# Sliding 12-pocket ISO30 tool magazine for a CNC router

**Who and why**
- Router builders want automatic tool changes without giving up table space.
- The magazine travels under the gantry beam, brings its row of tools to the spindle and clears away for cutting.

**Must fit**
- ISO30 holders, taper up: flange 50 mm across, 15.9 mm high, 60° groove with a 44.3 mm root.
- Gantry underside: flat area 500 x 150 mm; four M8 threads, 418 mm apart across and 57 mm fore and aft.
- Spindle axis: 365 mm ahead of the middle of those threads, ±5 mm between machines.
- Available services: filtered air at 6 bar from a five-port valve (6 mm tube), and 24 V DC with control inputs.

**Targets**
- 12 tools of 1.5 kg, up to 80 mm across in neighbouring pockets.
- Parked, no magazine part or tool within 140 mm of the spindle axis.
- Out or back in 1 s at most.
- With a full row presented, no holder drops more than 0.6 mm.
- Side push on a clamped holder: 100 N at most.
- Tools and row stay put while the gantry accelerates at 5 m/s².
- Both end positions reported to the control.
- A worn pocket is changed with hand tools; the new one holds its tool within 0.3 mm of the old place.

**Limits**
- Without tools: 1,200 mm wide, 125 mm below the gantry face, 600 mm front to back when parked.
- 20 kg without tools.
- Wood dust and light chips; daily cleaning is acceptable.

**Business**
- 300 a year; a middle-priced product.
- The maker has a general machine shop with welding and sheet work, and buys castings, mouldings, extrusions, coatings and catalogue parts outside.

The designer's answer:

## 1. What the spindle and the gantry ask for

- Twelve tools weigh 12 x 15 = 180 N. Presented, they hang about 0.37 m ahead of the gantry bolts.
- The moving parts weigh about 12 kg and the tools 18 kg. At 5 m/s² the row pulls with 30 x 5 = 150 N, and each tool with 7.5 N.
- A holder may enter or leave with 100 N. At an end pocket this also tries to turn the whole row.

**Pitch.** It must exceed 80 mm for the tools, and the width limit caps it near 100 mm. I take 90 mm, which leaves 10 mm between the largest tools and gives a 1,060 mm bar.

**Travel.** An 80 mm tool needs 140 + 40 = 180 mm. A 160 mm cylinder is too short, so I take 200 mm and use 198.

## 2. Rails that move, blocks that stand still

The usual layout fixes the rails and moves the blocks. A block with its end caps and seals is 92 mm long, so fixed rails need 92 + 198 = 290 mm of support. The gantry offers 150 mm.

I turn the guide over. Two long size 20 blocks hang under a top plate only 125 mm deep, and 330 mm rails travel with the slide plate. At full reach the rails still extend 5.4 mm past the rear seals. Cut 10 mm shorter at the rear, they would run out of them.

At full reach the tools give 180 x 0.37 = 66 N m about the blocks, the bar about 11 and the slide plate about 5: some 82 N m for these three. The lighter parts add about 5, and the cylinders, pressing the slide onto stops 33 mm below their axes, 965 x 0.033 = 32: about 60 N m on each block. The rails stand 324 mm apart, at the slide plate's edges.

The top plate's slots lie outside the slide, so the gantry bolts can be reached from below. Each is 30 mm long and gives an M8 bolt 11 mm each way. With the bolts central the pockets reach 367.5 mm, so 360 to 370 mm is covered.

## 3. Two cylinders and their stops

A motor and screw would need a drive and a controlled axis for only two positions. Air is already there.

The pair of 32 mm cylinders gives 2 x 0.6 x 804 = 965 N out and 829 N back. One would move the row, but leave less force to hold it square on its stops. With two stops 90 mm either side of centre, a holder that still pushes back with 100 N at the end pocket (495 mm out) asks for a difference of 100 x 495 / 90 = 550 N.

- One 32 mm cylinder leaves 382 N on the stops, so one stop opens.
- One 40 mm cylinder leaves 654 N, and only 52 N on the lighter stop.
- The pair leaves 865 N, and 157 N on the lighter stop. I accept the cost of the second cylinder.

Each steel cylinder mount carries a 10 mm tongue that runs in a 208 mm slot of the slide plate. The slot's ends stop the slide 1 mm before either piston would meet its cap, so the two strokes need not match.

A rigid rod joint would put alignment errors into the rod bearings. Each rod therefore ends in a coupling whose head floats in a bracket, by 1 mm each way across the rod and about 0.5°.

The cylinders lie between the rails, above the slide plate. The 28 mm spacers keep the cylinder screw heads 4.75 mm below the top plate; with the cylinders at this height above the slide, spacers 5 mm lower would make them clash.

## 4. A bar stiff enough for the end pockets

The bar is 75 x 20 mm aluminium, bolted under the slide plate's front edge by seven M6 screws. Four tools hang outside the plate on each side. With the bar's own weight they bend its ends by about 0.14 mm, taken as a cantilever 358 mm long. A 15 mm bar would bend 0.33 mm.

With the slide plate's bending I estimate 0.3 mm at the bar's ends, plus 0.17 mm in the fork. That makes 0.47 mm at the holder, before the give of the guides and the tipping push of the cylinders; the thinner bar would exceed 0.6 mm.

The bar's front edge is 45 mm from the tool axes, so an 80 mm tool clears it by 5 mm.

## 5. A fork that is its own spring

Pivoted fingers with steel springs would multiply the parts by twelve and give dust places to lodge. A one-piece acetal fork does the gripping and the springing.

- A V rib fits the flange groove and carries the tool's weight.
- The rib's throat is 19.7 mm from the centre line and the groove root 22.15 mm, so each arm gives 2.4 mm.
- A slot between the arms lengthens them and lowers the strain, which I estimate at 1.0 to 1.1%, with about 1.3% at the end of one rib pad.
- The holder should snap in with about 80 N, also an estimate.
- Two 3 mm dowels place each fork. Two M5 screws clamp steel sleeves, so the acetal does not carry their preload.

## 6. How each piece is made

- **Top plate and slide plate:** 6061-T6, milled from plate and anodised. Notch corners suit a cutter. The slide plate loses equal stock from each side, and its rail beds are cut in the second set-up.
- **Spacers:** 6061-T6, milled from flat bar and anodised; both must be equally high.
- **Fork bar:** 6061-T6 flat, sawn, milled all over and anodised. The faces and holes that place the forks share one set-up.
- **Forks:** 3,600 a year justify an injection mould. They are cored from below to walls of about 2 mm and part at the rib's crest.
- **Cylinder mounts and rod brackets:** mild steel S235, milled from flat and blackened.
- **Couplings:** free-cutting steel, turned, tapped, given flats and blackened.
- **Bought:** guides, cylinders, meter-out elbows, two tees and a soft-start valve (these three are not in the model yet), reed switches, dowels, sleeves and fasteners.

The top plate has a third notch and the slide plate a third bracket seat, both in the middle and both empty.

## 7. Assembly, squared as it goes

1. Press the rails against the slide plate's shoulders, screw them down and plug the holes.
2. Run on the blocks. Screw on the spacers with their lips against the blocks' datum sides.
3. Fit the rod brackets.
4. Build each cylinder with its mount, rod nut, coupling, elbows and switches. Screw both to the top plate.
5. Lower this head so that the couplings enter the brackets and the tongues enter their slots. Tighten the top screws with both tongues on their stops, which squares the cylinders to the rails.
6. Set the couplings so that neither piston meets a cap, and lock the nuts.
7. Bolt on the fork bar against its shoulder.
8. Press in the dowels; add forks, sleeves, washers and screws.
9. Tie the leads, then set the speeds at the elbows.

## 8. Check against the brief

| Target | Verdict |
|---|---|
| 12 ISO30 tools, 80 mm across | Met: 10 mm between tools, 5 mm to the bar |
| Gantry face and threads | Met: plate 450 x 125 mm, slots on the pattern |
| Spindle axis 365 ±5 mm | Met by the slots |
| 140 mm clear when parked | Met: 198 − 40 = 158 mm |
| 1,200 mm wide | Met: 1,060 mm |
| 125 mm high | Met: 109 mm |
| 600 mm deep, parked | Met: 519 mm |
| 20 kg | Met: about 18 kg |
| 6 bar air, 24 V DC | Met: 10 bar cylinders, 6 mm push-in elbows, 24 V switches; the two tees that join the cylinders are still to be added |
| 1 s a stroke | To be tested: 198 mm at 300 mm/s takes 0.7 s |
| 0.6 mm drop | Not shown: the estimate of 0.47 mm leaves 0.13 mm for the guides' give, the cylinders' push and the acetal's creep; these must be worked out and the blocks' preload chosen before release, then tested |
| 100 N side push | To be tested: estimate 80 N |
| Row held at 5 m/s² | Met with air on: 829 N against 150 N; missed without air |
| Tools held at 5 m/s² | To be tested: about 80 N against 7.5 N |
| Both ends reported | Met: a reed switch at each end of both cylinders |
| Pocket change within 0.3 mm | To be tested: dowel play alone allows 0.1 mm each way, so 0.2 mm between old and new |
| Dust | To be tested: sealed blocks, plugged rails, daily cleaning |
| Middle price | Not costed: parts, labour and the fork mould's share are to be added up for 300 a year |

**Still open**
- The 1.3% spot in the fork may limit its life; the first mouldings must be cycled, and the end of that rib pad reshaped if they crack there.

**Trade-off I accept**
- The rail's 5.4 mm of spare length at full reach leaves almost no room for a longer stroke.

## 9. A parked row that can slide into the cutter

Without air only seal friction holds the slide, so the router must not move then; if the air fails during a cut, a braking gantry can still throw the row forward onto the turning tool. Here the need to hold the row is missed, and before release the magazine must have a latch that holds the parked slide without air. It has to stand 150 N at 5 m/s² and more in an emergency stop, let go before the cylinders push with 965 N, and catch at every return in spite of the dust. How it does so is still to be worked out; the empty notch and bracket seat in the middle offer it a place. The model doesn't have this latch.

The elbows cannot brake the slide when air returns to empty cylinders. A soft-start valve must therefore come in the box with each magazine; the model lacks it so far. The router builder fits it ahead of the five-port valve and sets it so that the slide only creeps while the cylinders fill.

design.py (build123d, millimetres) builds the pieces and their assembly, and ends with product, the parts list, where each made piece names the folder of its shop programs.

FILE: design.py
"""Sliding 12-pocket ISO30 tool magazine for a CNC router."""
from math import cos, pi, radians, sin, sqrt, tan

from build123d import *


CLEAR = {5: 5.5, 6: 6.6, 8: 9}  # clearance holes
CBORE = {5: 10, 8: 14}
TAPS = {5: (4.2, 0.8), 6: (5, 1), 8: (6.8, 1.25), 10: (8.8, 1.25)}  # core drill, pitch
DRILL_POINT, TAP_ROOM = 140, 2.5
WASHER = {5: (5.3, 10, 1), 6: (6.4, 12, 1.6)}  # bore, outside, thickness
SIDES = (-1, 1)
ON_FLOOR = (Align.CENTER, Align.CENTER, Align.MIN)
HANGING = (Align.CENTER, Align.CENTER, Align.MAX)
FORWARD, BACKWARD = Rot(90, 0, 0), Rot(-90, 0, 0)

# Fork bar; its origin is under the middle of the shoulder behind the forks' heels
POCKETS, PITCH = 12, 90
BAR_L, BAR_W = 1060, 75
BAR_T, BAR_BEVEL = 20, 5  # a full rack sags 0.3 at its ends
REBATE_W, REBATE_D = 23, 2
SHOULDER_Y = -54
BOLTS, BOLT_PITCH, BOLT_Y = 7, 45, -19

# Fork; the seat takes the ISO 7388-1 size 30 flange: 50 across, 60 degree groove, root 44.3
FORK_T, FORK_DRAFT = 17, 1
HEEL_W, FORK_SIDE = 50, [(30.5, -36, 150), (33.7, -73, 45)]  # half width, y, radius
TIP_X, TIP_Y = 31.5, -89
SEAT_Y, SEAT_R = -68, 25.1
RIB_R, RIB_CREST, RIB_FLANK, RIB_FLANK_H = 22.3, 3.5, 30, 2  # the rib's section
RIB_GAP_R, RIB_GAP_X, RIB_GAP_Y = 12, 15, -62.5  # the rib stops where the arms bend most
# The rib's lobes give 2.4 as a holder passes, then stay 0.4 open and press it into the seat with about 20 N each
HOOK_R, LOBE_R, WALL_HOOK, RIB_HOOK = 19, 3, (25, 6), (28, 22)  # degrees: the turn inward, the lead-in
RELIEF_Y, RELIEF_W, RELIEF_MOUTH, RELIEF_R = -27, 10, 15, 4
FORK_SCREW_X, FORK_SCREW_Y, SCREW_SEAT_W = 18, -6, 10.6
SLEEVE_D, SLEEVE_L, SLEEVE_PLAY = 8, 10, 0.2  # steel sleeves take the screws' 4 N m off the acetal
PIN_D, PIN_L, PIN_Y = 3, 16, -14  # two dowels place each fork and take the snap, the shoulder backs them up
PIN_PRESS, PIN_PLAY, PIN_SLOT = 0.02, 0.05, 0.5
DIMPLE_D, DIMPLE_X, DIMPLE_Y, DIMPLE_DEPTH = 2.5, 23, -47, 0.6
FORK_WALL, FORK_SKIN, FORK_WEB = 2.1, 2, 1.6  # cored from below
CORE_R, ROOF_R, CORE_END = 1.3, 1.1, -86
CROSS_WEB_Y = 1.5 - REBATE_W  # this web bears on the bar's front edge
ARM_WEB_Y, ARM_WEB_ANGLE = -35, 27  # a slanted web stiffens each arm's root against twist

# Size 20 profile rail and long square block
RAIL_X, RAIL_L, RAIL_W, RAIL_H, RAIL_WAIST = 162, 330, 20, 17.5, 13
RAIL_HOLES, RAIL_PITCH, RAIL_END = 6, 60, 10
RAIL_HOLE_D, RAIL_CBORE_D, RAIL_CBORE_DEPTH = 6, 9.5, 8.5
PLUG_D, PLUG_T = 9.65, 2.5  # before it is driven in
GUIDE_H, BLOCK_W, BLOCK_L, BLOCK_LIFT, GUIDE_PLAY = 30, 44, 65.2, 4.6, 0.04
BLOCK_HOLES, BLOCK_THREAD = (32, 50), 6  # one long block a rail
END_CAP_L, SEAL_L, NIPPLE_Z = 11, 2.5, 23.5
SEAL_SCREWS = [(-16, 12), (16, 12)]

# Slide plate; its origin is under the middle of its front edge
SLIDE_W, SLIDE_L, SLIDE_T, SLIDE_Y, SLIDE_THREAD = 344, 320, 17, -33, 12.6
SEAT_PLAY, SEAT_DEPTH, DOGBONE_D = 0.1, 3, 4
DATUM_H = 2  # shoulders that line up both rails and square the bar
STOP_SLOT_W, STOP_SLOT_R = 18, 3.5  # under the barrels; their ends stop the slide on the mounts' tongues

# Top plate and spacers
TOP_W, TOP_L, TOP_T = 450, 125, 18
NOTCH_W, NOTCH_L = 62, 42
NOTCH_R = 4.5  # the cutter's corner
SLOT_X, SLOT_PITCH, SLOT_L, SLOT_W = 209, 57, 30, 9  # for the gantry's M8 bolts
TOP_HOLES, TOP_CBORE_DEPTH = (32, 85), 10
SPACER_W, SPACER_L, SPACER_H, SPACER_CBORE_DEPTH = 48, 100, 28, 8.4
SPACER_LIP = 3  # bears on the block's datum side

# ISO 15552 cylinder, 32 bore; its origin is on the axis, in the front face
CYL_X, CYL_Z = 90, 65
BORE, STROKE, EXTENDED = 32, 200, 16
STROKE_SPARE = 1  # the slide meets its stops this far before the pistons would meet their caps
CYL_W, CYL_SQUARE, CAP_L, PISTON_L, TUBE_D, LOBE_D = 45, 32.5, 27, 40, 37, 11
SPIGOT_D, SPIGOT_L, TIE_THREAD = 30, 16, 9
ROD_D, ROD_SHOULDER, ROD_THREAD_D, ROD_THREAD_L, ROD_PITCH = 12, 26, 10, 22, 1.25
PORT_D, PORT_DEPTH, PORT_PITCH = 9.73, 8.5, 0.907  # G1/8
SOCKET_Y, SOCKET_Z = 22, 8  # push-in socket of a flow control
SWITCH_L, SWITCH_W, SWITCH_H = 28, 9, 9
CLIP_W, CLIP_T, CLIP_SHIFT, CLIP_SCREW_L, CLIP_SCREW_ANGLE = 10, 2, 2, 8, 20

# Switch leads, tied to the barrels; their spare length is wound tight on the lobes as the magazine is delivered
LEAD_D, COIL_HALF, COIL_PITCH, COIL_TURNS = 3.2, 25.2, 4.4, 5
COIL_YS, TIE_YS = (299, 266), (245, 293)  # front switch, rear switch
LEAD_X, LEAD_Z = 2, 21.8  # the leads lie side by side between the upper lobes, under the coils

# Cylinder mount and rod bracket
MOUNT_T, MOUNT_DROP, MOUNT_SCREW_X, MOUNT_THREAD = 10, 2, 14, 20
SPIGOT_PLAY = 0.1
TONGUE_W, TONGUE_DIP, TONGUE_R = 10, 6, 6.5
FOOT_W, FOOT_L, FOOT_T, FOOT_SCREW_Y, BRACKET_Y = 22, 46, 6, 16, 29
POST_T, POST_OVER = 18, 8

# Floating coupling: its head lies in a groove of the post, free by 1 each way across the rod and 0.5 degrees
GROOVE_W, FLOAT, END_PLAY = 6, 1, 0.2
HEAD_D, NECK_D, COUPLING_L, FLATS, FLATS_L = 21, 15, 17, 13, 5

# Ratings
AIR_BAR, TOOL_WEIGHT, SNAP_FORCE = 6, 15, 100
THRUST = round(2 * AIR_BAR / 10 * pi * BORE**2 / 4)

# Levels and places that follow
FORK_Z = BAR_T - REBATE_D
SLIDE_Z = BAR_T - DATUM_H
DECK_Z = SLIDE_Z + SLIDE_T
RAIL_Z = DECK_Z - DATUM_H
BAR_LAP = SHOULDER_Y - REBATE_W + BAR_W - SLIDE_Y
SPACER_Z = RAIL_Z + GUIDE_H
TOP_Z = SPACER_Z + SPACER_H
SEAL_FACE = BLOCK_L / 2 + END_CAP_L + SEAL_L
FOOT_Z = DECK_Z - SEAT_DEPTH
POST_AXIS = CYL_Z - FOOT_Z
GROOVE_Z = POST_AXIS - HEAD_D / 2 - FLOAT
HEAD_T = GROOVE_W - END_PLAY
COUPLING_Y = BRACKET_Y - HEAD_T / 2
NOTCH_Y = TOP_L - NOTCH_L
CYL_Y = NOTCH_Y + MOUNT_T
BARREL_L = STROKE + PISTON_L
CYL_L = BARREL_L + 2 * CAP_L
MOUNT_SCREW_Z = TOP_Z + TOP_T / 2 - CYL_Z
MOUNT_TOP = TOP_Z + TOP_T - MOUNT_DROP - CYL_Z
TONGUE_END = DECK_Z - TONGUE_DIP - CYL_Z
PARKED, OUT = STROKE_SPARE - EXTENDED, STROKE - STROKE_SPARE - EXTENDED
STOP_SLOT_L = OUT - PARKED + MOUNT_T
STATIONS = (-CYL_X, 0, CYL_X)  # the middle notch and seat stay empty
SWITCH_YS = (CAP_L + PISTON_L / 2, CYL_L - CAP_L - PISTON_L / 2)


def row(count, pitch):
    """Evenly spaced places, centred on zero."""
    return [(i - (count - 1) / 2) * pitch for i in range(count)]


def four(across, along, x=0, y=0):
    """The corners of a rectangle about (x, y)."""
    return [(x + dx, y + dy) for dx in row(2, across) for dy in row(2, along)]


FORK_XS = row(POCKETS, PITCH)
FORK_SCREWS = [(x + s * FORK_SCREW_X, FORK_SCREW_Y) for x in FORK_XS for s in SIDES]
FORK_PINS = [(x, PIN_Y) for x, _ in FORK_SCREWS]
BOLT_XS = row(BOLTS, BOLT_PITCH)
RAIL_YS = [RAIL_END + i * RAIL_PITCH for i in range(RAIL_HOLES)]
RAIL_SCREWS = [(s * RAIL_X, y) for s in SIDES for y in RAIL_YS]
SEATS = [(x, BRACKET_Y - SLIDE_Y) for x in STATIONS]
SEAT_SCREWS = [(x, y + s * FOOT_SCREW_Y) for x, y in SEATS for s in SIDES]
STOP_SLOTS = [(s * CYL_X, NOTCH_Y + PARKED + STOP_SLOT_L / 2 - SLIDE_Y) for s in SIDES]
TOP_SCREWS = [p for s in SIDES for p in four(*TOP_HOLES, s * RAIL_X, TOP_L / 2)]
SLOTS = four(2 * SLOT_X, SLOT_PITCH, 0, TOP_L / 2)
MOUNT_SCREW_XS = [s * CYL_X + t * MOUNT_SCREW_X for s in SIDES for t in SIDES]


def blind_thread(d, depth):
    """A tapped hole down from z = 0, with its core hole and the drill's point."""
    core, end = TAPS[d][0] / 2, depth + TAP_ROOM
    with BuildPart(mode=Mode.PRIVATE) as hole:
        with BuildSketch(Plane.XZ):
            Polygon((0, 0), (0, -end - core / tan(radians(DRILL_POINT / 2))), (core, -end), (core, -depth),
                    (d / 2, -depth), (d / 2, 0), align=None)
        revolve(axis=Axis.Z)
    return hole.part


def make_top_plate():
    thread = blind_thread(8, MOUNT_THREAD)
    with BuildPart() as plate:
        with BuildSketch():
            Rectangle(TOP_W, TOP_L, align=(Align.CENTER, Align.MIN))
            with Locations([(x, TOP_L) for x in STATIONS]):
                RectangleRounded(NOTCH_W, 2 * NOTCH_L, NOTCH_R, mode=Mode.SUBTRACT)
            with Locations(SLOTS):
                SlotOverall(SLOT_L, SLOT_W, rotation=90, mode=Mode.SUBTRACT)
        extrude(amount=TOP_T)
        with Locations([(x, y, TOP_T) for x, y in TOP_SCREWS]):
            CounterBoreHole(CLEAR[8] / 2, CBORE[8] / 2, TOP_CBORE_DEPTH)
        with Locations([Pos(x, NOTCH_Y, TOP_T / 2) * BACKWARD for x in MOUNT_SCREW_XS]):  # for the mounts
            add(thread, mode=Mode.SUBTRACT)
    return plate.part


def make_spacer():
    with BuildPart() as spacer:
        Box(SPACER_W, SPACER_L, SPACER_H, align=ON_FLOOR)
        with Locations((BLOCK_W / 2, 0)):
            Box((SPACER_W - BLOCK_W) / 2, SPACER_L, SPACER_LIP, align=(Align.MIN, Align.CENTER, Align.MAX))
        with Locations([(x, y, SPACER_H) for x, y in four(*BLOCK_HOLES)]):  # square block 20
            CounterBoreHole(CLEAR[5] / 2, CBORE[5] / 2, SPACER_CBORE_DEPTH)
        with Locations(four(*TOP_HOLES)):
            Hole(8 / 2)
    return spacer.part


def make_slide_plate():
    seat = (FOOT_W + SEAT_PLAY, FOOT_L + SEAT_PLAY)
    with BuildPart() as plate:
        Box(SLIDE_W, SLIDE_L, SLIDE_T, align=(Align.CENTER, Align.MIN, Align.MIN))
        Box(SLIDE_W, 2 * BAR_LAP, DATUM_H, align=ON_FLOOR, mode=Mode.SUBTRACT)  # the bar's seat
        with Locations([(s * RAIL_X, SLIDE_L / 2, SLIDE_T) for s in SIDES]):  # the rails' beds
            Box(RAIL_W, SLIDE_L, DATUM_H, align=HANGING, mode=Mode.SUBTRACT)
        with BuildSketch():
            with Locations(STOP_SLOTS):
                RectangleRounded(STOP_SLOT_W, STOP_SLOT_L, STOP_SLOT_R)
        extrude(amount=SLIDE_T, mode=Mode.SUBTRACT)
        with BuildSketch(Plane.XY.offset(SLIDE_T)):  # seats that take the brackets' thrust
            with Locations(SEATS):
                Rectangle(*seat)
                with Locations(four(*seat)):
                    Circle(DOGBONE_D / 2)
        extrude(amount=-SEAT_DEPTH, mode=Mode.SUBTRACT)
        for places, sunk in ((RAIL_SCREWS, DATUM_H), (SEAT_SCREWS, SEAT_DEPTH)):  # rail bed 20: M5 at 60
            with Locations([(x, y, SLIDE_T - sunk) for x, y in places]):
                CounterBoreHole(TAPS[5][0] / 2, 5 / 2, SLIDE_THREAD)
        with Locations([(x, BOLT_Y - SLIDE_Y) for x in BOLT_XS]):
            Hole(CLEAR[6] / 2)
    return plate.part


def make_fork_bar():
    with BuildPart() as bar:
        with Locations((0, -REBATE_W)):
            Box(BAR_L, BAR_W, BAR_T, align=(Align.CENTER, Align.MIN, Align.MIN))
        chamfer(edges().filter_by(Axis.X).group_by(Axis.Z)[0].sort_by(Axis.Y)[0], BAR_BEVEL)
        with Locations((0, 0, BAR_T)):
            Box(BAR_L, REBATE_W, REBATE_D, align=(Align.CENTER, Align.MAX, Align.MAX), mode=Mode.SUBTRACT)
        with Locations(FORK_SCREWS):
            Hole(5 / 2)
        with Locations(FORK_PINS):
            Hole((PIN_D - PIN_PRESS) / 2)
        with Locations([(x, BOLT_Y - SHOULDER_Y) for x in BOLT_XS]):
            Hole(6 / 2)
    return bar.part


def fork_outline(seat_r, hook_angle, lead_in):
    """The fork seen from above, at a level where its seat has the radius seat_r and its hooks turn in by hook_angle."""
    inset = SEAT_R - seat_r
    mouth = (RELIEF_MOUTH / 2, SEAT_Y + sqrt(seat_r**2 - (RELIEF_MOUTH / 2) ** 2))
    with BuildSketch(mode=Mode.PRIVATE) as plan:
        with BuildLine():
            seat = RadiusArc(mouth, (seat_r, SEAT_Y), seat_r)
            hook = JernArc(seat @ 1, seat % 1, HOOK_R - inset, -hook_angle)
            throat = JernArc(hook @ 1, hook % 1, LOBE_R + inset, hook_angle + lead_in) @ 1
            tip = (throat.X + (throat.Y - TIP_Y) * tan(radians(lead_in)), TIP_Y)
            Polyline(mouth, (RELIEF_W / 2, RELIEF_Y), (0, RELIEF_Y), (0, 0), (HEEL_W / 2, 0),
                     *[(x, y) for x, y, _ in FORK_SIDE], (TIP_X, TIP_Y), tip, throat)
        make_face()
        mirror(about=Plane.YZ)
        nose_r = (TIP_X - tip[0]) / 2
        for x, y, radius in [*FORK_SIDE, (TIP_X, TIP_Y, nose_r), (*tip, nose_r), (*mouth, RELIEF_R), (RELIEF_W / 2, RELIEF_Y, RELIEF_W / 2)]:
            fillet([plan.vertices().sort_by_distance((s * x, y, 0))[0] for s in SIDES], radius)
    return plan.face()


def drafted(plan, height, angle, radius=0):
    """A plan raised by height, its walls leaning in by angle, its top edges rounded by radius."""
    with BuildPart(mode=Mode.PRIVATE) as prism:
        extrude(plan, height, dir=(0, 0, 1))
        draft(faces().filter_by(Plane.XY, reverse=True), Plane.XY.offset(plan.center().Z), angle)
        if radius:
            fillet(faces().sort_by(Axis.Z)[-1].edges(), radius)
    return prism.part


def fork_cores():
    """The hollows in the underside."""
    web = FORK_WEB + 2 * CORE_R
    with BuildSketch() as plan:  # the left half, smaller by the corners' radius
        add(fork_outline(SEAT_R, *WALL_HOOK))
        offset(amount=-FORK_WALL - CORE_R)
        with Locations((-web / 2, 0)):
            Rectangle(FORK_SIDE[-1][0], -CORE_END - CORE_R, align=(Align.MAX, Align.MAX), mode=Mode.INTERSECT)
        with Locations(Pos(-FORK_SCREW_X, CROSS_WEB_Y), Pos(-FORK_SCREW_X, ARM_WEB_Y) * Rot(0, 0, ARM_WEB_ANGLE)):
            Rectangle(TIP_X + web, web, mode=Mode.SUBTRACT)
        with Locations((-FORK_SCREW_X, FORK_SCREW_Y / 2)):  # walls round the screw's seat and the pin
            SlotCenterToCenter(-FORK_SCREW_Y, SCREW_SEAT_W + FORK_WEB + web, rotation=90, mode=Mode.SUBTRACT)
        with Locations((-FORK_SCREW_X, PIN_Y)):
            Circle((PIN_D + FORK_WEB + web) / 2, mode=Mode.SUBTRACT)
    with BuildPart() as cores:
        for hollow in plan.faces():
            add(drafted(Face(hollow.outer_wire().offset_2d(CORE_R)), FORK_T - FORK_SKIN, FORK_DRAFT / 2, ROOF_R))
        mirror(about=Plane.YZ)
    return cores.part


def make_fork():
    middle, cores = Plane.XY.offset(FORK_T / 2), fork_cores()
    flare = FORK_T / 2 * tan(radians(FORK_DRAFT))
    with BuildPart() as fork:
        add(drafted(middle * fork_outline(RIB_R, *RIB_HOOK), RIB_CREST / 2, FORK_DRAFT))  # the V rib for the flange's groove
        add(drafted(faces().sort_by(Axis.Z)[-1], RIB_FLANK_H, 90 - RIB_FLANK))
        with Locations([(s * RIB_GAP_X, RIB_GAP_Y, FORK_T / 2) for s in SIDES]):
            Cone(RIB_GAP_R, RIB_GAP_R + flare, FORK_T / 2, align=ON_FLOOR, mode=Mode.SUBTRACT)
        add(drafted(middle * fork_outline(SEAT_R, *WALL_HOOK), FORK_T / 2, FORK_DRAFT))
        with Locations([(s * FORK_SCREW_X, FORK_SCREW_Y, FORK_T / 2) for s in SIDES]):
            Cone((SLEEVE_D + SLEEVE_PLAY) / 2, (SLEEVE_D + SLEEVE_PLAY) / 2 + flare, FORK_T / 2, align=ON_FLOOR, mode=Mode.SUBTRACT)
        mirror(about=middle)
        add(cores, mode=Mode.SUBTRACT)
        with Locations([(s * FORK_SCREW_X, PIN_Y) for s in SIDES]):
            Hole((PIN_D + PIN_PLAY) / 2)
        with BuildSketch():  # one pin has room along the bar for the acetal's shrinkage and growth
            with Locations((FORK_SCREW_X, PIN_Y)):
                SlotCenterToCenter(PIN_SLOT, PIN_D + PIN_PLAY)
        extrude(amount=FORK_T / 2, mode=Mode.SUBTRACT)
        with BuildSketch(Plane.XY.offset(SLEEVE_L)):  # screw seats, open to the heel
            with GridLocations(2 * FORK_SCREW_X, 0, 2, 1):
                SlotCenterToCenter(-2 * FORK_SCREW_Y, SCREW_SEAT_W, rotation=90)
        extrude(amount=FORK_T - SLEEVE_L, taper=-FORK_DRAFT, mode=Mode.SUBTRACT)
        with Locations([(s * DIMPLE_X, DIMPLE_Y, FORK_T) for s in SIDES]):
            Hole(DIMPLE_D / 2, DIMPLE_DEPTH)
    return fork.part


def make_cylinder_mount():
    """ISO 15552 mounting face, bore 32: four holes on 32.5, a bore for the spigot."""
    with BuildPart() as mount:
        with BuildSketch(Plane.XZ):
            with Locations((0, MOUNT_TOP)):
                Rectangle(CYL_W, MOUNT_TOP + CYL_W / 2, align=(Align.CENTER, Align.MAX))
            Rectangle(TONGUE_W, -TONGUE_END, align=(Align.CENTER, Align.MAX))
            fillet(vertices().group_by(Axis.Y)[1].sort_by(Axis.X)[1:3], TONGUE_R)
            Circle((SPIGOT_D + SPIGOT_PLAY) / 2, mode=Mode.SUBTRACT)
            with GridLocations(CYL_SQUARE, CYL_SQUARE, 2, 2):
                Circle(CLEAR[6] / 2, mode=Mode.SUBTRACT)
            with Locations([(s * MOUNT_SCREW_X, MOUNT_SCREW_Z) for s in SIDES]):
                Circle(CLEAR[8] / 2, mode=Mode.SUBTRACT)
        extrude(amount=MOUNT_T)
    return mount.part


def make_rod_bracket():
    with BuildPart() as bracket:
        Box(FOOT_W, FOOT_L, FOOT_T, align=ON_FLOOR)
        Box(FOOT_W, POST_T, POST_AXIS + POST_OVER, align=ON_FLOOR)
        with Locations([(0, s * FOOT_SCREW_Y) for s in SIDES]):
            Hole(CLEAR[5] / 2)
        with Locations((0, 0, GROOVE_Z)):  # the coupling drops in from above
            Box(FOOT_W, GROOVE_W, POST_AXIS, align=ON_FLOOR, mode=Mode.SUBTRACT)
        with BuildSketch(Plane.XZ):
            with Locations((0, POST_AXIS + POST_OVER)):
                SlotCenterToCenter(2 * POST_OVER, NECK_D + 2 * FLOAT, rotation=90)
        extrude(amount=-POST_T / 2, mode=Mode.SUBTRACT)
    return bracket.part


def make_rod_coupling():
    """Rod end M10 x 1.25, locked by the rod's nut."""
    with BuildPart() as coupling:
        Cylinder(HEAD_D / 2, HEAD_T, align=ON_FLOOR)
        Cylinder(NECK_D / 2, COUPLING_L, align=ON_FLOOR)
        Hole(ROD_THREAD_D / 2)
        with Locations([(s * (FLATS + NECK_D) / 2, 0, COUPLING_L) for s in SIDES]):
            Box(NECK_D, NECK_D, FLATS_L, align=HANGING, mode=Mode.SUBTRACT)
    return coupling.part


# Bought units are drawn to their mounting faces, without balls, air seals, magnets, cushion sleeves and needles


def rail_section():
    with BuildSketch(mode=Mode.PRIVATE) as section:
        w, waist = RAIL_W / 2, RAIL_WAIST / 2
        half = [(w, 0), (w, 4), (waist, 7), (waist, 9.5), (w, 12.5), (w, RAIL_H - 2.5), (w - 2.5, RAIL_H)]
        Polygon(*half, *[(-x, z) for x, z in reversed(half)], align=None)
    return section.sketch


def make_rail():
    with BuildPart() as rail:
        with BuildSketch(Plane.XZ):
            add(rail_section())
        extrude(amount=-RAIL_L)
        with Locations([(0, y, RAIL_H) for y in RAIL_YS]):
            CounterBoreHole(RAIL_HOLE_D / 2, RAIL_CBORE_D / 2, RAIL_CBORE_DEPTH)
    return rail.part


def make_rail_plug():
    return Cylinder(PLUG_D / 2, PLUG_T, align=HANGING)


def saddle(length, inset, screw_d, nipple_d=0):
    """A length of the block's section; z = 0 is the rail's foot."""
    with BuildSketch(mode=Mode.PRIVATE) as channel:
        add(rail_section())
        offset(amount=GUIDE_PLAY, kind=Kind.INTERSECTION)
    with BuildPart() as body:
        with BuildSketch(Plane.XZ):
            with Locations((0, BLOCK_LIFT)):
                Rectangle(BLOCK_W - 2 * inset, GUIDE_H - BLOCK_LIFT - inset, align=(Align.CENTER, Align.MIN))
            add(channel.sketch, mode=Mode.SUBTRACT)
            with Locations(SEAL_SCREWS):
                Circle(screw_d / 2, mode=Mode.SUBTRACT)
            if nipple_d:
                with Locations((0, NIPPLE_Z)):
                    Circle(nipple_d / 2, mode=Mode.SUBTRACT)
        extrude(amount=length / 2, both=True)
    return body.part


def make_guide_block():
    body = saddle(BLOCK_L, 0, 3)
    with BuildPart() as block:
        add(body)
        with Locations([(x, y, GUIDE_H) for x, y in four(*BLOCK_HOLES)]):
            Hole(5 / 2, BLOCK_THREAD)
    return block.part


def make_block_end_cap():
    return saddle(END_CAP_L, 0.5, 3.2, 6)


def make_block_seal():
    """A dust wiper round the rail's head, open underneath."""
    return saddle(SEAL_L, 0.5, 3.2, 6.2)


def make_grease_nipple():
    with BuildPart() as nipple:
        with BuildSketch():
            RegularPolygon(4, 6, major_radius=False)
        extrude(amount=4)
        Cylinder(6 / 2, 7, align=HANGING)
        Cylinder(2.2, 8, align=ON_FLOOR)
        with Locations((0, 0, 9)):
            Sphere(3.2)
    return nipple.part


def make_seal_screw():
    with BuildPart() as screw:
        Cylinder(2.7, 1.6, align=ON_FLOOR)
        Cylinder(3 / 2, 20, align=HANGING)
    return screw.part


def make_tie_rod():
    return Cylinder(6 / 2, BARREL_L + 2 * TIE_THREAD, align=ON_FLOOR)


def make_barrel():
    with BuildPart() as barrel:
        with BuildSketch(Plane.XZ.offset(-CAP_L)):
            Circle(TUBE_D / 2)
            for angle in (45, -45):
                SlotCenterToCenter(CYL_SQUARE * sqrt(2), LOBE_D, rotation=angle)
            Circle(BORE / 2, mode=Mode.SUBTRACT)
            with GridLocations(CYL_SQUARE, CYL_SQUARE, 2, 2):
                Circle(CLEAR[6] / 2, mode=Mode.SUBTRACT)
        extrude(amount=-BARREL_L)
    return barrel.part


def make_cap(spigot_l, rod_d=0):
    """An end cap: outer face at y = 0, port toward +x."""
    with BuildPart() as cap:
        with BuildSketch(Plane.XZ):
            RectangleRounded(CYL_W, CYL_W, (CYL_W - CYL_SQUARE) / 2)
        extrude(amount=-CAP_L)
        with Locations(Plane.XZ):
            Cylinder(SPIGOT_D / 2, spigot_l, align=ON_FLOOR)
            with GridLocations(CYL_SQUARE, CYL_SQUARE, 2, 2):
                Hole(6 / 2)
            if rod_d:
                Hole(rod_d / 2)
        with BuildSketch(Plane.XZ.offset(-CAP_L)):  # cushion chamber
            Circle(9)
        extrude(amount=18, mode=Mode.SUBTRACT)
        with Locations(Plane.YZ.offset(CYL_W / 2) * Pos(CAP_L / 2, 0)):
            CounterBoreHole(2.5, PORT_D / 2, PORT_DEPTH, CYL_W / 2)
    return cap.part


def make_piston_rod():
    """Drawn back: the piston lies on the rear cap."""
    with BuildPart() as rod:
        with Locations(Plane.XZ.offset(CAP_L - CYL_L)):
            Cylinder(BORE / 2 - GUIDE_PLAY, PISTON_L, align=ON_FLOOR)
            Cylinder(ROD_D / 2, CYL_L - CAP_L + ROD_SHOULDER, align=ON_FLOOR)
        with Locations(Plane.XZ.offset(ROD_SHOULDER)):
            Cylinder(ROD_THREAD_D / 2, ROD_THREAD_L, align=ON_FLOOR)
        with Locations([(s * ROD_D / 2, -ROD_SHOULDER, 0) for s in SIDES]):  # spanner flats
            Box(2, 6, ROD_D, align=(Align.CENTER, Align.MIN, Align.CENTER), mode=Mode.SUBTRACT)
    return rod.part


def make_flow_control():
    """G1/8 banjo with a needle; the 6 mm push-in socket looks along +y."""
    with BuildPart() as valve:
        Cylinder(PORT_D / 2, 6, align=HANGING)
        Cylinder(7, 15, align=ON_FLOOR)
        Cylinder(2, 22, align=ON_FLOOR)
        with BuildSketch(Plane.XY.offset(15)):
            RegularPolygon(5.5, 6, major_radius=False)
        extrude(amount=4)
        with Locations((0, 0, 21)):
            Cylinder(4.5, 4, align=ON_FLOOR)
        with Locations(Plane.XZ.offset(-SOCKET_Y) * Pos(0, SOCKET_Z)):
            Cylinder(5.5, SOCKET_Y, align=ON_FLOOR)
            Cylinder(6 / 2, 15, align=ON_FLOOR, mode=Mode.SUBTRACT)
            Cylinder(2, SOCKET_Y, align=ON_FLOOR, mode=Mode.SUBTRACT)
        with Locations((0, 0, SOCKET_Z + 2)):
            Cylinder(2, SOCKET_Z + 8, align=HANGING, mode=Mode.SUBTRACT)
    return valve.part


def clip_screw_place():
    """The outer end of a switch's set screw, which bears on the barrel's upper right lobe from the right and slightly below."""
    return Pos(CYL_SQUARE / 2, 0, CYL_SQUARE / 2) * Rot(0, 90 + CLIP_SCREW_ANGLE, 0) * Pos(0, 0, LOBE_D / 2 + CLIP_SCREW_L)


def make_reed_switch():
    """It lies between the barrel's upper lobes; its clip hooks under the left one and is drawn tight by a set screw."""
    hook, leg = -(CYL_SQUARE + LOBE_D / sqrt(2)) / 2, (CYL_SQUARE + LOBE_D) / 2 + CLIP_SHIFT
    with BuildPart() as switch:
        with BuildSketch(Plane.XZ):
            with Locations((CLIP_SHIFT / 2, CYL_SQUARE / 2)):
                SlotCenterToCenter(CYL_SQUARE + CLIP_SHIFT, LOBE_D + 2 * CLIP_T)
        extrude(amount=CLIP_W / 2, both=True)
        with Locations(clip_screw_place()):
            Cylinder(3.5, CLIP_SCREW_L, align=HANGING)
            Hole(3 / 2, CLIP_SCREW_L)
        with BuildSketch(Plane.XZ):
            with Locations((CLIP_SHIFT / 2, CYL_SQUARE / 2)):
                SlotCenterToCenter(CYL_SQUARE + CLIP_SHIFT, LOBE_D)
            with Locations((hook, 0)):
                Rectangle(leg - hook, CYL_SQUARE / 2, align=(Align.MIN, Align.MIN))
        extrude(amount=CLIP_W / 2, both=True, mode=Mode.SUBTRACT)
        with Locations((0, 0, TUBE_D / 2)):
            Box(SWITCH_W, SWITCH_L, SWITCH_H, align=ON_FLOOR)
    return switch.part


def make_set_screw(d, length):
    """ISO 4026."""
    with BuildPart() as screw:
        Cylinder(d / 2, length, align=HANGING)
        chamfer(edges().sort_by(Axis.Z)[0], 0.12 * d)
        with BuildSketch():
            RegularPolygon(d / 4, 6, major_radius=False)
        extrude(amount=-2, mode=Mode.SUBTRACT)
    return screw.part


def make_dowel(d, length):
    """ISO 2338."""
    with BuildPart() as dowel:
        Cylinder(d / 2, length, align=ON_FLOOR)
        chamfer(edges().filter_by(GeomType.CIRCLE), d / 10)
    return dowel.part


def make_screw(d, length):
    """ISO 4762."""
    head_d, key = {5: (8.5, 4), 6: (10, 5), 8: (13, 6)}[d]
    with BuildPart() as screw:
        Cylinder(head_d / 2, d, align=ON_FLOOR)
        Cylinder(d / 2, length, align=HANGING)
        chamfer([edges().sort_by(Axis.Z)[i] for i in (0, -1)], d / 10)
        with BuildSketch(Plane.XY.offset(d)):
            RegularPolygon(key / 2, 6, major_radius=False)
        extrude(amount=-0.55 * d, mode=Mode.SUBTRACT)
    return screw.part


def make_washer(bore, outside, thickness):
    """ISO 7089, or a plain sleeve."""
    with BuildPart() as washer:
        Cylinder(outside / 2, thickness, align=ON_FLOOR)
        Hole(bore / 2)
    return washer.part


def make_rod_nut():
    """ISO 8675."""
    with BuildPart() as nut:
        with BuildSketch():
            RegularPolygon(16 / 2, 6, major_radius=False)
            Circle(ROD_THREAD_D / 2, mode=Mode.SUBTRACT)
        extrude(amount=5)
    return nut.part


if __name__ == "__main__":
    spacer, rail, plug, fork = make_spacer(), make_rail(), make_rail_plug(), make_fork()
    block, end_cap, seal, nipple = make_guide_block(), make_block_end_cap(), make_block_seal(), make_grease_nipple()
    mount, bracket, barrel, rod = make_cylinder_mount(), make_rod_bracket(), make_barrel(), make_piston_rod()
    front_cap, rear_cap = make_cap(SPIGOT_L, ROD_D + 2 * GUIDE_PLAY), make_cap(4)
    seal_screw, tie_rod = make_seal_screw(), make_tie_rod()
    flow_control, switch, rod_nut = make_flow_control(), make_reed_switch(), make_rod_nut()
    m5x16, m5x20, m5x25 = (make_screw(5, length) for length in (16, 20, 25))
    m6x25, m6x30, m8x25 = make_screw(6, 25), make_screw(6, 30), make_screw(8, 25)
    washer5, washer6 = make_washer(*WASHER[5]), make_washer(*WASHER[6])
    sleeve, pin = make_washer(WASHER[5][0], SLEEVE_D, SLEEVE_L), make_dowel(PIN_D, PIN_L)
    coupling, clip_screw = make_rod_coupling(), make_set_screw(3, CLIP_SCREW_L)

    bar, slide = Pos(0, SHOULDER_Y, 0), Pos(0, SLIDE_Y, SLIDE_Z)
    guides = [Pos(s * RAIL_X, TOP_L / 2, RAIL_Z) for s in SIDES]
    axes = [Pos(s * CYL_X, CYL_Y, CYL_Z) for s in SIDES]
    cylinders = [axes[0], axes[1] * Rot(0, 180, 0)]  # ports inward
    fronts, rears = cylinders, [c * Pos(0, CYL_L, 0) * Rot(180, 0, 0) for c in cylinders]
    switches = [a * Pos(0, y, 0) for a in axes for y in SWITCH_YS]
    port = Pos(CYL_W / 2, CAP_L / 2, 0) * Rot(0, 90, 0)

    assembly = Compound(children=[
        Pos(0, 0, TOP_Z) * make_top_plate(),  # Top plate-1
        *[g * Pos(0, 0, GUIDE_H) * Rot(0, 0, turn) * spacer for g, turn in zip(guides, (0, 180))],  # Spacer
        *[g * block for g in guides],  # Guide block
        *[g * Pos(0, s * (BLOCK_L + END_CAP_L) / 2, 0) * end_cap for g in guides for s in SIDES],  # Block end cap
        *[g * Pos(0, s * (SEAL_FACE - SEAL_L / 2), 0) * seal for g in guides for s in SIDES],  # Block seal
        *[g * Pos(0, -SEAL_FACE, NIPPLE_Z) * FORWARD * nipple for g in guides],  # Grease nipple
        *[g * end * Pos(x, -SEAL_FACE, z) * FORWARD * seal_screw for g in guides for end in (Rot(), Rot(0, 0, 180)) for x, z in SEAL_SCREWS],  # Seal screw
        *[g * Pos(x, y, GUIDE_H + SPACER_H - SPACER_CBORE_DEPTH) * m5x25 for g in guides for x, y in four(*BLOCK_HOLES)],  # Block screw, thread lock
        *[Pos(x, y, TOP_Z + TOP_T - TOP_CBORE_DEPTH) * m8x25 for x, y in TOP_SCREWS],  # Top screw, thread lock
        *[a * mount for a in axes],  # Cylinder mount
        *[Pos(x, CYL_Y, CYL_Z + MOUNT_SCREW_Z) * BACKWARD * m8x25 for x in MOUNT_SCREW_XS],  # Mount screw, thread lock
        *[a * Pos(x, -MOUNT_T, z) * FORWARD * m6x25 for a in axes for x, z in four(CYL_SQUARE, CYL_SQUARE)],  # Cylinder screw, thread lock
        *[c * barrel for c in cylinders],  # Cylinder barrel
        *[c * front_cap for c in fronts],  # Front cap
        *[c * rear_cap for c in rears],  # Rear cap
        *[a * Pos(x, CAP_L - TIE_THREAD, z) * BACKWARD * tie_rod for a in axes for x, z in four(CYL_SQUARE, CYL_SQUARE)],  # Tie rod
        *[c * Pos(0, -EXTENDED, 0) * rod for c in cylinders],  # Piston rod
        *[c * port * flow_control for c in fronts + rears],  # Flow control
        *[place * switch for place in switches],  # Reed switch
        *[place * clip_screw_place() * clip_screw for place in switches],  # Switch screw
        slide * make_slide_plate(),  # Slide plate-1
        *[Pos(s * RAIL_X, SLIDE_Y, RAIL_Z) * rail for s in SIDES],  # Rail
        *[slide * Pos(x, y, SLIDE_T - DATUM_H + RAIL_H - RAIL_CBORE_DEPTH) * m5x20 for x, y in RAIL_SCREWS],  # Rail screw
        *[slide * Pos(x, y, SLIDE_T - DATUM_H + RAIL_H) * plug for x, y in RAIL_SCREWS],  # Rail plug
        *[Pos(s * CYL_X, BRACKET_Y, FOOT_Z) * bracket for s in SIDES],  # Rod bracket
        *[slide * Pos(x, y, SLIDE_T - SEAT_DEPTH + FOOT_T) * m5x16 for x, y in SEAT_SCREWS if x],  # Bracket screw, thread lock
        *[Pos(s * CYL_X, COUPLING_Y, CYL_Z) * BACKWARD * coupling for s in SIDES],  # Rod coupling
        *[Pos(s * CYL_X, COUPLING_Y + COUPLING_L, CYL_Z) * BACKWARD * rod_nut for s in SIDES],  # Rod nut
        bar * make_fork_bar(),  # Fork bar-1
        *[Pos(x, BOLT_Y, DECK_Z) * washer6 for x in BOLT_XS],  # Bar washer
        *[Pos(x, BOLT_Y, DECK_Z + WASHER[6][2]) * m6x30 for x in BOLT_XS],  # Bar screw
        *[bar * Pos(x, y, FORK_Z - PIN_L / 2) * pin for x, y in FORK_PINS],  # Fork pin
        *[bar * Pos(x, 0, FORK_Z) * fork for x in FORK_XS],  # Fork
        *[bar * Pos(x, y, FORK_Z) * sleeve for x, y in FORK_SCREWS],  # Fork sleeve
        *[bar * Pos(x, y, FORK_Z + SLEEVE_L) * washer5 for x, y in FORK_SCREWS],  # Fork washer
        *[bar * Pos(x, y, FORK_Z + SLEEVE_L + WASHER[5][2]) * m5x20 for x, y in FORK_SCREWS],  # Fork screw, thread lock
    ])

    def copies(name, count, first=1):
        return [f"{name}-{i}" for i in range(first, first + count)]

    def put(names, way, travel):
        return {"put": names, "from": way, "travel": travel}

    def thread(male, d, pitch, start, end):
        return {"male": male, "d": d, "pitch": pitch, "from": start, "to": end}

    def cap_threads():
        return [*[thread(False, 6, 1, [x, 0, z], [x, CAP_L, z]) for x, z in four(CYL_SQUARE, CYL_SQUARE)],
                thread(False, PORT_D, PORT_PITCH, [CYL_W / 2, CAP_L / 2, 0], [CYL_W / 2 - PORT_DEPTH, CAP_L / 2, 0])]

    def cylinder_steps(n):
        inward = [3 - 2 * n, 0, 0]
        return [{"put": [f"{name}-{n}" for name in ("Cylinder barrel", "Front cap", "Rear cap", "Piston rod")] + copies("Tie rod", 4, 4 * n - 3)},
                put([f"Cylinder mount-{n}"], FRONT, 90), put(copies("Cylinder screw, thread lock", 4, 4 * n - 3), FRONT, 30),
                put([f"Rod nut-{n}"], FRONT, 30), put([f"Rod coupling-{n}"], FRONT, 30),
                put([f"Flow control-{n}", f"Flow control-{n + 2}"], inward, 15),
                {"put": copies("Reed switch", 2, 2 * n - 1), "path": [[-0.9 * CLIP_SHIFT, 0, 0], [0, 0, 20]]},
                put(copies("Switch screw", 2, 2 * n - 1), clip_screw_place().z_axis.direction, 10)]

    def lead(n, lengths, quarters, tail, slack=()):
        """The lead of switch n: along the barrel to its tie, round it by so many quarter turns, taped, and out to its free end."""
        x, rear = SIDES[(n - 1) // 2] * CYL_X, (n - 1) % 2
        way = 1 - 2 * rear

        def on_coil(q, out, along):
            """A place out from the axis on the coil's side q, and along that side."""
            c, s = cos(q * pi / 2), sin(q * pi / 2)
            return [x + way * (out * s + along * c), COIL_YS[rear] + COIL_PITCH * q / 4, CYL_Z + out * c - along * s]

        coil = [on_coil(0, LEAD_Z, LEAD_X), *[on_coil(q, COIL_HALF, COIL_HALF) for q in range(quarters)]]
        before, taped = (on_coil(quarters, (CYL_SQUARE + LOBE_D + LEAD_D) / 2 + 1, along) for along in (0, CYL_SQUARE / 2))
        *bends, end = [[a + b for a, b in zip(taped, step)] for step in tail]
        return {"name": f"Switch lead {n}",
                "ends": {"switch": {"on": f"Reed switch-{n}", "by": "lead", "out": [0, way, 0],
                                    "at": [x + way * LEAD_X, CYL_Y + SWITCH_YS[rear] + way * SWITCH_L / 2, CYL_Z + LEAD_Z]},
                         "control": {"by": "open", "at": end, "out": Vector([taped, *bends][-1]) - Vector(end)}},
                "holds": {"tie": {"tie": f"Cylinder barrel-{(n + 1) // 2}", "along": [0, way, 0],
                                  "at": [x + way * LEAD_X, TIE_YS[rear], CYL_Z + LEAD_Z]},
                          "tape": {"by": "tape", "on": f"Cylinder barrel-{(n + 1) // 2}", "at": taped, "along": Vector(taped) - Vector(before)}},
                "runs": [{"via": ["switch", lengths[0], *slack, "tie", lengths[1], *coil, "tape", lengths[2], *bends, "control"], "dressed": True}],
                "cables": [{"kind": "2x0.14 grey cable", "d": LEAD_D, "from": "switch", "to": "control",
                            "cores": [["+24V", "1", "1", "brown", 0.02], [f"IN{n}", "2", "2", "blue", 0.02]]}]}

    SLACK = [[LEAD_X - CYL_X - out, y, CYL_Z + LEAD_Z + out / 3] for out, y in ((0, 166), (54, 178), (54, 208), (0, 220))]
    UP, DOWN, FRONT, BACK = [0, 0, 1], [0, 0, -1], [0, -1, 0], [0, 1, 0]
    ALUMINIUM = {"material": "aluminium 6061-T6", "finish": "#b09a7c anodised aluminium"}
    STEEL = {"material": "mild steel S235", "finish": "blackened steel"}
    BLOCK = "linear guide square block 20 long"
    CYLINDER = f"air cylinder ISO 15552 {BORE} x {STROKE}, magnet piston, cushioned, 10 bar"

    product = {
        "name": "Sliding 12-pocket ISO30 tool magazine",
        "yearly": 300,
        "part_of": "CNC router",
        "stands": False,
        "mounted": ["Top plate-1"],
        "pieces": {
            "Top plate": {"folder": "top_plate", **ALUMINIUM},
            "Spacer": {"folder": "spacer", **ALUMINIUM},
            "Slide plate": {"folder": "slide_plate", **ALUMINIUM},
            "Fork bar": {"folder": "fork_bar", **ALUMINIUM},
            "Fork": {"folder": "fork", "material": "acetal (POM)", "finish": "white plastic"},
            "Cylinder mount": {"folder": "cylinder_mount", **STEEL},
            "Rod bracket": {"folder": "rod_bracket", **STEEL},
            "Rod coupling": {"folder": "rod_coupling", "material": "free-cutting steel 11SMnPb30", "finish": "blackened steel",
                             "threads": [thread(False, ROD_THREAD_D, ROD_PITCH, [0, 0, 0], [0, 0, COUPLING_L])]},
            "Rail": {"bought": f"linear guide rail 20 x {RAIL_L}", "material": "hardened steel", "finish": "steel", "grams": 730},
            "Rail plug": {"bought": "rail hole plug for M5", "material": "acetal (POM)", "finish": "#2f9a68 plastic"},
            "Guide block": {"bought": BLOCK, "material": "hardened steel", "finish": "steel", "grams": 350,
                            "threads": [thread(False, 5, 0.8, [x, y, GUIDE_H], [x, y, GUIDE_H - BLOCK_THREAD]) for x, y in four(*BLOCK_HOLES)]
                            + [thread(False, 3, 0.5, [x, -BLOCK_L / 2, z], [x, BLOCK_L / 2, z]) for x, z in SEAL_SCREWS]},
            "Block end cap": {"bought": BLOCK, "material": "acetal (POM)", "finish": "black plastic",
                              "threads": [thread(False, 6, 0.75, [0, -END_CAP_L / 2, NIPPLE_Z], [0, END_CAP_L / 2, NIPPLE_Z])]},
            "Block seal": {"bought": BLOCK, "material": "rubber NBR", "finish": "#a81c22 plastic"},
            "Grease nipple": {"bought": BLOCK, "material": "steel", "finish": "zinc steel",
                              "threads": [thread(True, 6, 0.75, [0, 0, 0], [0, 0, -7])]},
            "Seal screw": {"bought": BLOCK, "material": "steel", "finish": "blackened steel",
                           "threads": [thread(True, 3, 0.5, [0, 0, 0], [0, 0, -20])]},
            "Cylinder barrel": {"bought": CYLINDER, "material": "aluminium", "finish": "aluminium"},
            "Front cap": {"bought": CYLINDER, "material": "aluminium", "finish": "#2c3440 paint", "threads": cap_threads()},
            "Rear cap": {"bought": CYLINDER, "material": "aluminium", "finish": "#2c3440 paint", "threads": cap_threads()},
            "Tie rod": {"bought": CYLINDER, "material": "steel", "finish": "zinc steel",
                        "threads": [thread(True, 6, 1, [0, 0, z], [0, 0, z + TIE_THREAD]) for z in (0, BARREL_L + TIE_THREAD)]},
            "Piston rod": {"bought": CYLINDER, "material": "steel C45", "finish": "chrome", "grams": 330,
                           "threads": [thread(True, ROD_THREAD_D, ROD_PITCH, [0, -ROD_SHOULDER, 0], [0, -ROD_SHOULDER - ROD_THREAD_L, 0])]},
            "Flow control": {"bought": "meter-out flow control elbow G1/8, push-in 6", "material": "brass", "finish": "black plastic", "grams": 18,
                             "threads": [thread(True, PORT_D, PORT_PITCH, [0, 0, 0], [0, 0, -6])]},
            "Reed switch": {"bought": "reed switch 24 V 100 mA with barrel clip and lead", "material": "PA6", "finish": "grey plastic", "grams": 8,
                            "threads": [thread(False, 3, 0.5, *[(clip_screw_place() * Pos(0, 0, z)).position for z in (0, -CLIP_SCREW_L / 2)])]},
            "Switch screw": {"bought": f"ISO4026 M3x{CLIP_SCREW_L}"},
            "Rod nut": {"bought": "thin nut ISO 8675 M10x1.25", "material": "steel", "finish": "zinc steel",
                        "threads": [thread(False, ROD_THREAD_D, ROD_PITCH, [0, 0, 0], [0, 0, 5])]},
            "Block screw, thread lock": {"bought": "ISO4762 M5x25", "finish": "zinc steel"},
            "Top screw, thread lock": {"bought": "ISO4762 M8x25", "finish": "zinc steel"},
            "Mount screw, thread lock": {"bought": "ISO4762 M8x25", "finish": "zinc steel"},
            "Cylinder screw, thread lock": {"bought": "ISO4762 M6x25", "finish": "zinc steel"},
            "Rail screw": {"bought": "ISO4762 M5x20", "finish": "zinc steel"},
            "Bracket screw, thread lock": {"bought": "ISO4762 M5x16", "finish": "zinc steel"},
            "Bar screw": {"bought": "ISO4762 M6x30", "finish": "zinc steel"},
            "Bar washer": {"bought": "ISO7089 M6"},
            "Fork screw, thread lock": {"bought": "ISO4762 M5x20", "finish": "zinc steel"},
            "Fork washer": {"bought": "ISO7089 M5"},
            "Fork sleeve": {"bought": f"spacer sleeve for M5, {SLEEVE_D} x {SLEEVE_L}", "material": "steel", "finish": "zinc steel"},
            "Fork pin": {"bought": f"ISO2338 {PIN_D}x{PIN_L}"},
        },
        "bodies": {
            "frame": ["Top plate-1"],
            "slide": ["Slide plate-1", "Fork bar-1", *copies("Rail", 2), *copies("Rail screw", 12), *copies("Rail plug", 12),
                      *copies("Piston rod", 2), *copies("Rod nut", 2), *copies("Rod coupling", 2), *copies("Rod bracket", 2),
                      *copies("Bracket screw, thread lock", 4), *copies("Fork pin", 2 * POCKETS), *copies("Fork sleeve", 2 * POCKETS),
                      *copies("Bar washer", BOLTS), *copies("Bar screw", BOLTS), *copies("Fork", POCKETS),
                      *copies("Fork washer", 2 * POCKETS), *copies("Fork screw, thread lock", 2 * POCKETS)],
        },
        "joins": [*[[name, f"Rail-{i // RAIL_HOLES + 1}", "press"] for i, name in enumerate(copies("Rail plug", 12))],
                  *[[name, "Fork bar-1", "press"] for name in copies("Fork pin", 2 * POCKETS)],
                  *[[name, f"Cylinder barrel-{i // 2 + 1}", "clamp"] for i, name in enumerate(copies("Reed switch", 4))]],
        # Air holds the slide at either end; without air only the seals' friction does. The valve is the router's
        "joints": [{"name": "stroke", "type": "slide", "on": "frame", "moves": "slide", "at": [0, TOP_L / 2, RAIL_Z + RAIL_H / 2],
                    "axis": FRONT, "range": [PARKED, OUT]}],
        # The cylinders' cushions brake the slide, and air presses it against the mounts' tongues, which also keep it in its blocks
        "stops": [{"joint": "stroke", "at": end, "between": ["Slide plate-1", "Cylinder mount-1"]} for end in (PARKED, OUT)],
        "order": [
            {"put": ["Slide plate-1"]},
            # Rails, spacers and bar are each pressed against their shoulder while their screws are tightened
            put(copies("Rail", 2), UP, 30), put(copies("Rail screw", 12), UP, 40), put(copies("Rail plug", 12), UP, 10),
            *[put([f"Guide block-{n}", f"Grease nipple-{n}", *copies("Block end cap", 2, 2 * n - 1), *copies("Block seal", 2, 2 * n - 1),
                   *copies("Seal screw", 4, 4 * n - 3)], FRONT, 160) for n in (1, 2)],
            put(copies("Spacer", 2), UP, 30), put(copies("Block screw, thread lock", 8), UP, 40),
            put(copies("Rod bracket", 2), UP, 30), put(copies("Bracket screw, thread lock", 4), UP, 60),
            {"group": "left cylinder", "steps": cylinder_steps(1)}, {"group": "right cylinder", "steps": cylinder_steps(2)},
            {"group": "head", "steps": [{"put": ["Top plate-1"]}, put(["@left cylinder"], BACK, 120), put(["@right cylinder"], BACK, 120),
                                        put(copies("Mount screw, thread lock", 4), BACK, 26)]},
            # The top screws are tightened with both tongues on their stops, which squares the cylinders to the rails
            put(["@head"], UP, 40), put(copies("Top screw, thread lock", 8), UP, 40),
            put(["Fork bar-1"], DOWN, 20), put(copies("Bar washer", BOLTS), UP, 20), put(copies("Bar screw", BOLTS), UP, 40),
            put(copies("Fork pin", 2 * POCKETS), UP, 15), put(copies("Fork", POCKETS), UP, 30), put(copies("Fork sleeve", 2 * POCKETS), UP, 20),
            put(copies("Fork washer", 2 * POCKETS), UP, 15), put(copies("Fork screw, thread lock", 2 * POCKETS), UP, 30),
        ],
        "harnesses": [
            lead(1, (170, 915, 14), 4 * COIL_TURNS - 1, [[0, 0, 14]], SLACK),
            lead(2, (33, 933, 14), 4 * COIL_TURNS, [[-14, 0, 0]]),
            lead(3, (91, 960, 174), 4 * COIL_TURNS, [[16, 0, 0], [40, -10, -24], [162, -30, -30]]),
            lead(4, (33, 888, 97), 4 * COIL_TURNS - 1, [[0, 0, 14], [44, 12, 84]]),
        ],
        "spec": {
            "size": [BAR_L, None, None], "grams": 18000, "volts": 24,
            "mates": [["Fork-1", "ISO30 tool fork"], ["Flow control-3", "push-in 6"], ["Slide plate-1", "rail bed 20"], ["Rail-1", "rail 20"],
                      ["Guide block-1", "square block 20 long top"], ["Cylinder mount-1", "ISO mounting 32"],
                      ["Rod coupling-1", "rod end M10x1.25"], ["Rear cap-1", "G1/8 port"]],
            # A holder snaps in or out with about 80 N; the return has 829 N, but only the push is rated
            "work": [{"drive": "stroke", "by": "fluid", "out": "stroke", "travel": OUT - PARKED, "newtons": SNAP_FORCE, "rated": THRUST}],
            "loads": [{"joint": "stroke", "newtons": THRUST}, {"in": "Cylinder barrel-1", "bar": AIR_BAR},
                      {"on": "Fork-12", "newtons": SNAP_FORCE, "way": BACK,
                       "at": [FORK_XS[-1] + RELIEF_MOUTH, SHOULDER_Y + SEAT_Y + 17, FORK_Z + FORK_T / 2]}],
            # The air comes from the router's five-port valve through two tees and 6 mm tube
            "flows": [{"of": "air", "bar": AIR_BAR, "bore": 3, "in": (cap * port * Pos(0, SOCKET_Y - 2, SOCKET_Z)).position,
                       "out": (cap * Pos(7.5, CAP_L - 3, 0)).position} for cap in fronts + rears],
        },
        "carries": [{"on": [name], "newtons": TOOL_WEIGHT} for name in copies("Fork", POCKETS)],
        "show": [{"move": {"stroke": PARKED}, "seconds": 0.8}, {"move": {"stroke": OUT}, "seconds": 2},
                 {"move": {"stroke": OUT}, "seconds": 1}, {"move": {"stroke": 0}, "seconds": 2}],
    }
